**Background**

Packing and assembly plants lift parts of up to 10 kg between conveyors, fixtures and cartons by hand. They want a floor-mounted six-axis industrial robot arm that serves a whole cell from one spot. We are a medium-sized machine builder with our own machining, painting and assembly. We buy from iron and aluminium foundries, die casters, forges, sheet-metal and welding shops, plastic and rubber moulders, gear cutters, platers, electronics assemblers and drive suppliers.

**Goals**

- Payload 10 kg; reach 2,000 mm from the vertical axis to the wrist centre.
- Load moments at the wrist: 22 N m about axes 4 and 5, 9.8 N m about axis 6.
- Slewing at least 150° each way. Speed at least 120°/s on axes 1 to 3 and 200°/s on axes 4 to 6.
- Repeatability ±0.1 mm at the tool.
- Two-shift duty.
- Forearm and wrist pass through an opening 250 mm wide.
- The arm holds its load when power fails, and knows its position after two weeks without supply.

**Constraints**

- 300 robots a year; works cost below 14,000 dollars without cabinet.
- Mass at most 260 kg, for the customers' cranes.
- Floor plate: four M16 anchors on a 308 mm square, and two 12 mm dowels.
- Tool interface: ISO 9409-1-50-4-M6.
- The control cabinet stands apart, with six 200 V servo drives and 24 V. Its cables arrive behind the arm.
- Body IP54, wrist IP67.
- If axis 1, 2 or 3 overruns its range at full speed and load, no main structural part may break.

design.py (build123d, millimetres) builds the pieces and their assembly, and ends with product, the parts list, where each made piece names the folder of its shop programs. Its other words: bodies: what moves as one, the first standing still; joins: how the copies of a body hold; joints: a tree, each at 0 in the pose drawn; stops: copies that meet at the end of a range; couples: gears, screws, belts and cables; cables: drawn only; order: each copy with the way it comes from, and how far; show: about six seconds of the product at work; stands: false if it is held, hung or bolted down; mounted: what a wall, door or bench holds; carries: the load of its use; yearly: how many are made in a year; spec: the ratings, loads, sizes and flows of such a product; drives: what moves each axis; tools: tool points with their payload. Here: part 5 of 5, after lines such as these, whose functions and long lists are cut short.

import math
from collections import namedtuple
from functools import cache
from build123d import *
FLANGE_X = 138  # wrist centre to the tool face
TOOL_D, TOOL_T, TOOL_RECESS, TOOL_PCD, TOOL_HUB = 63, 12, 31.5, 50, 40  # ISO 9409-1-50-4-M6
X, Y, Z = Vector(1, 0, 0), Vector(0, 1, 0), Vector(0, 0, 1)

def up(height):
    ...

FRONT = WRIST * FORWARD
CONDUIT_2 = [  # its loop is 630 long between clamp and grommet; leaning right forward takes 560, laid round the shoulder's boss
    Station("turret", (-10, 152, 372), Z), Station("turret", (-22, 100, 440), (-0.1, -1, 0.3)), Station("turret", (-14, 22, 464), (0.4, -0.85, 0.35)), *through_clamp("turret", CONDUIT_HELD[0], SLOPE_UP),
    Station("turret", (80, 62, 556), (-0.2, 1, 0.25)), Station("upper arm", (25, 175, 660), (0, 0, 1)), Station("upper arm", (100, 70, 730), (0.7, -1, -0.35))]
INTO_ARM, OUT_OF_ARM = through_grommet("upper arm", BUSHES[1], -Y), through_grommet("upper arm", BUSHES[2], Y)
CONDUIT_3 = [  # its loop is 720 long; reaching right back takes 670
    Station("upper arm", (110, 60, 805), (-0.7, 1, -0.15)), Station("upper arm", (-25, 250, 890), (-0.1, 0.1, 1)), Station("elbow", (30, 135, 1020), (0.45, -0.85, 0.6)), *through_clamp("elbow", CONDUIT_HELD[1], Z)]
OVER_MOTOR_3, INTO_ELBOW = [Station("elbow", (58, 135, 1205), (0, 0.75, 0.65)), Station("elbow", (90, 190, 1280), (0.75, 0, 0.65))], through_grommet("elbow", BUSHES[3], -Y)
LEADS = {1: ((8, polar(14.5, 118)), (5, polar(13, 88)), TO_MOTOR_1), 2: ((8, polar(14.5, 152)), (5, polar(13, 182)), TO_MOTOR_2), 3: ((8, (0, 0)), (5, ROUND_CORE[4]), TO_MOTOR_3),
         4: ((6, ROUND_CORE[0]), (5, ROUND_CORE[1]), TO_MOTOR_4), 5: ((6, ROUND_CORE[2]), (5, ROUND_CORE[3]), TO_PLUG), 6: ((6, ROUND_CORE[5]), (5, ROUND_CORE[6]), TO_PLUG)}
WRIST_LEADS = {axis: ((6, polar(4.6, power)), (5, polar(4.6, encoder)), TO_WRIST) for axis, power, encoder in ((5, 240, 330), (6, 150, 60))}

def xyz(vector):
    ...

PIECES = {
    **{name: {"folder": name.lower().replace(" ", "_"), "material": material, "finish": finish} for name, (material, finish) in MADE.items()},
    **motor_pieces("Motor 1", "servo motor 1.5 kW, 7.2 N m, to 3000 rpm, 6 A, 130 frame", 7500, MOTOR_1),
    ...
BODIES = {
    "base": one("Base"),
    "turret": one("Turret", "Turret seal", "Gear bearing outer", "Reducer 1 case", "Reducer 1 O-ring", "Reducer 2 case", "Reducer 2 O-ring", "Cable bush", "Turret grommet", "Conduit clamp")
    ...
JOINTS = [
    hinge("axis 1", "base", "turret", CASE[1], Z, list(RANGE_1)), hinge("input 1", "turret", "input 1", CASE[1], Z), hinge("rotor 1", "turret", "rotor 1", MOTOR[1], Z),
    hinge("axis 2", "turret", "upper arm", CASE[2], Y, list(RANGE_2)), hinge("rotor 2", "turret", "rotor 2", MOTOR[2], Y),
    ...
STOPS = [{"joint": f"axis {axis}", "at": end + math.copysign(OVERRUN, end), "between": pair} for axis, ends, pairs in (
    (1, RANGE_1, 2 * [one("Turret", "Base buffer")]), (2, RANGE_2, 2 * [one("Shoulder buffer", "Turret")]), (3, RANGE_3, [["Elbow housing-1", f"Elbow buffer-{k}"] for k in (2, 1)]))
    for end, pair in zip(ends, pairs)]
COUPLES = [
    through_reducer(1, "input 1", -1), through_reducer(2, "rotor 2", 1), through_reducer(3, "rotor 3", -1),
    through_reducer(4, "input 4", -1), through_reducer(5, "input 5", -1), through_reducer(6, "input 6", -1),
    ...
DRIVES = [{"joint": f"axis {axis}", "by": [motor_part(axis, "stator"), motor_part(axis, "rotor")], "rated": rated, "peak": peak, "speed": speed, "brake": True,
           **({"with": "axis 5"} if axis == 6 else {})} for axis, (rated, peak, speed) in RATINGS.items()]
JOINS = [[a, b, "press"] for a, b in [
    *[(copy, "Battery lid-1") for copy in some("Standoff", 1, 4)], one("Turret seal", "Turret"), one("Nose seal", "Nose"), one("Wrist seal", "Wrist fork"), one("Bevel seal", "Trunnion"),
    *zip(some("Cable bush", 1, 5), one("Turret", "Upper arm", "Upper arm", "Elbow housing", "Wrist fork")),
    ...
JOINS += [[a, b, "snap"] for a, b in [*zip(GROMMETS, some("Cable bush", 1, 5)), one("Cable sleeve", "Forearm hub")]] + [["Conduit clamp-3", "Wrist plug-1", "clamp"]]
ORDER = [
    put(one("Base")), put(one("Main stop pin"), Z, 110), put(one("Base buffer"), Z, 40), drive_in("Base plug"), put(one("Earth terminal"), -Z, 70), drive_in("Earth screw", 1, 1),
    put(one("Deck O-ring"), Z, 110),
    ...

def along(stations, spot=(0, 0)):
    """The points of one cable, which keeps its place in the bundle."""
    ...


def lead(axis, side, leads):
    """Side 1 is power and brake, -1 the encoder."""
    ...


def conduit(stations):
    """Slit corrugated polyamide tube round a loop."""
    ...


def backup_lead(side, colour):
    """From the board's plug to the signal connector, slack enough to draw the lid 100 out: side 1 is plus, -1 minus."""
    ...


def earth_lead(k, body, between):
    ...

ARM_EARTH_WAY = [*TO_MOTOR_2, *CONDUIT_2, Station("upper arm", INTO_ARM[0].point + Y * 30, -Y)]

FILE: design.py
CABLES = [*[lead(axis, side, leads) for leads in (LEADS, WRIST_LEADS) for axis in leads for side in (1, -1)], backup_lead(1, "red"), backup_lead(-1, "black"),
          earth_lead(0, "base", [["base", [-185, -28, 34], xyz(X)]]), earth_lead(1, "upper arm", along(ARM_EARTH_WAY, (9.7, 0)) + [["upper arm", [206, -84, 628], xyz(Vector(0.3, -0.3, -0.9).normalized())]]),
          conduit(CONDUIT_2 + INTO_ARM[:2]), conduit(OUT_OF_ARM[1:] + CONDUIT_3 + OVER_MOTOR_3 + INTO_ELBOW[:2])]

product = {
    "name": "Six-axis industrial robot, 10 kg, 2000 mm",
    "yearly": 300,
    "pieces": PIECES,
    "bodies": BODIES,
    "joins": JOINS,
    "joints": JOINTS,
    "stops": STOPS,
    "couples": COUPLES,
    "drives": DRIVES,
    "tools": [{"on": "Tool flange-1", "at": xyz((FRONT * up(FLANGE_X)).position), "payload_kg": 10}],
    "cables": CABLES,
    "order": ORDER,
    "show": [
        {"move": {"axis 1": -60, "axis 2": 35, "axis 3": 5, "axis 5": 50}, "seconds": 1.3},
        {"move": {"axis 2": 58, "axis 3": 12, "axis 5": 20, "axis 6": 90}, "seconds": 0.7},
        {"move": {"axis 1": 0, "axis 2": -20, "axis 3": -15, "axis 4": 100, "axis 5": -60}, "seconds": 1.3},
        {"move": {"axis 1": 85, "axis 2": 45, "axis 3": -10, "axis 4": 0, "axis 5": 55, "axis 6": -180}, "seconds": 1.5},
        {"move": {f"axis {k}": 0 for k in range(1, 7)}, "seconds": 1.4},
    ],
    "stands": False,
    "mounted": ["Base-1"],
    "carries": [{"on": ["Tool flange-1"], "newtons": 100}],
    "spec": {"grams": 210000, "mates": [["Tool flange-1", f"PCD {TOOL_PCD}"]],
             "loads": [{"joint": f"axis {axis}", "newton_metres": torque} for axis, torque in ((4, 22), (5, 22), (6, 9.8))]},
}
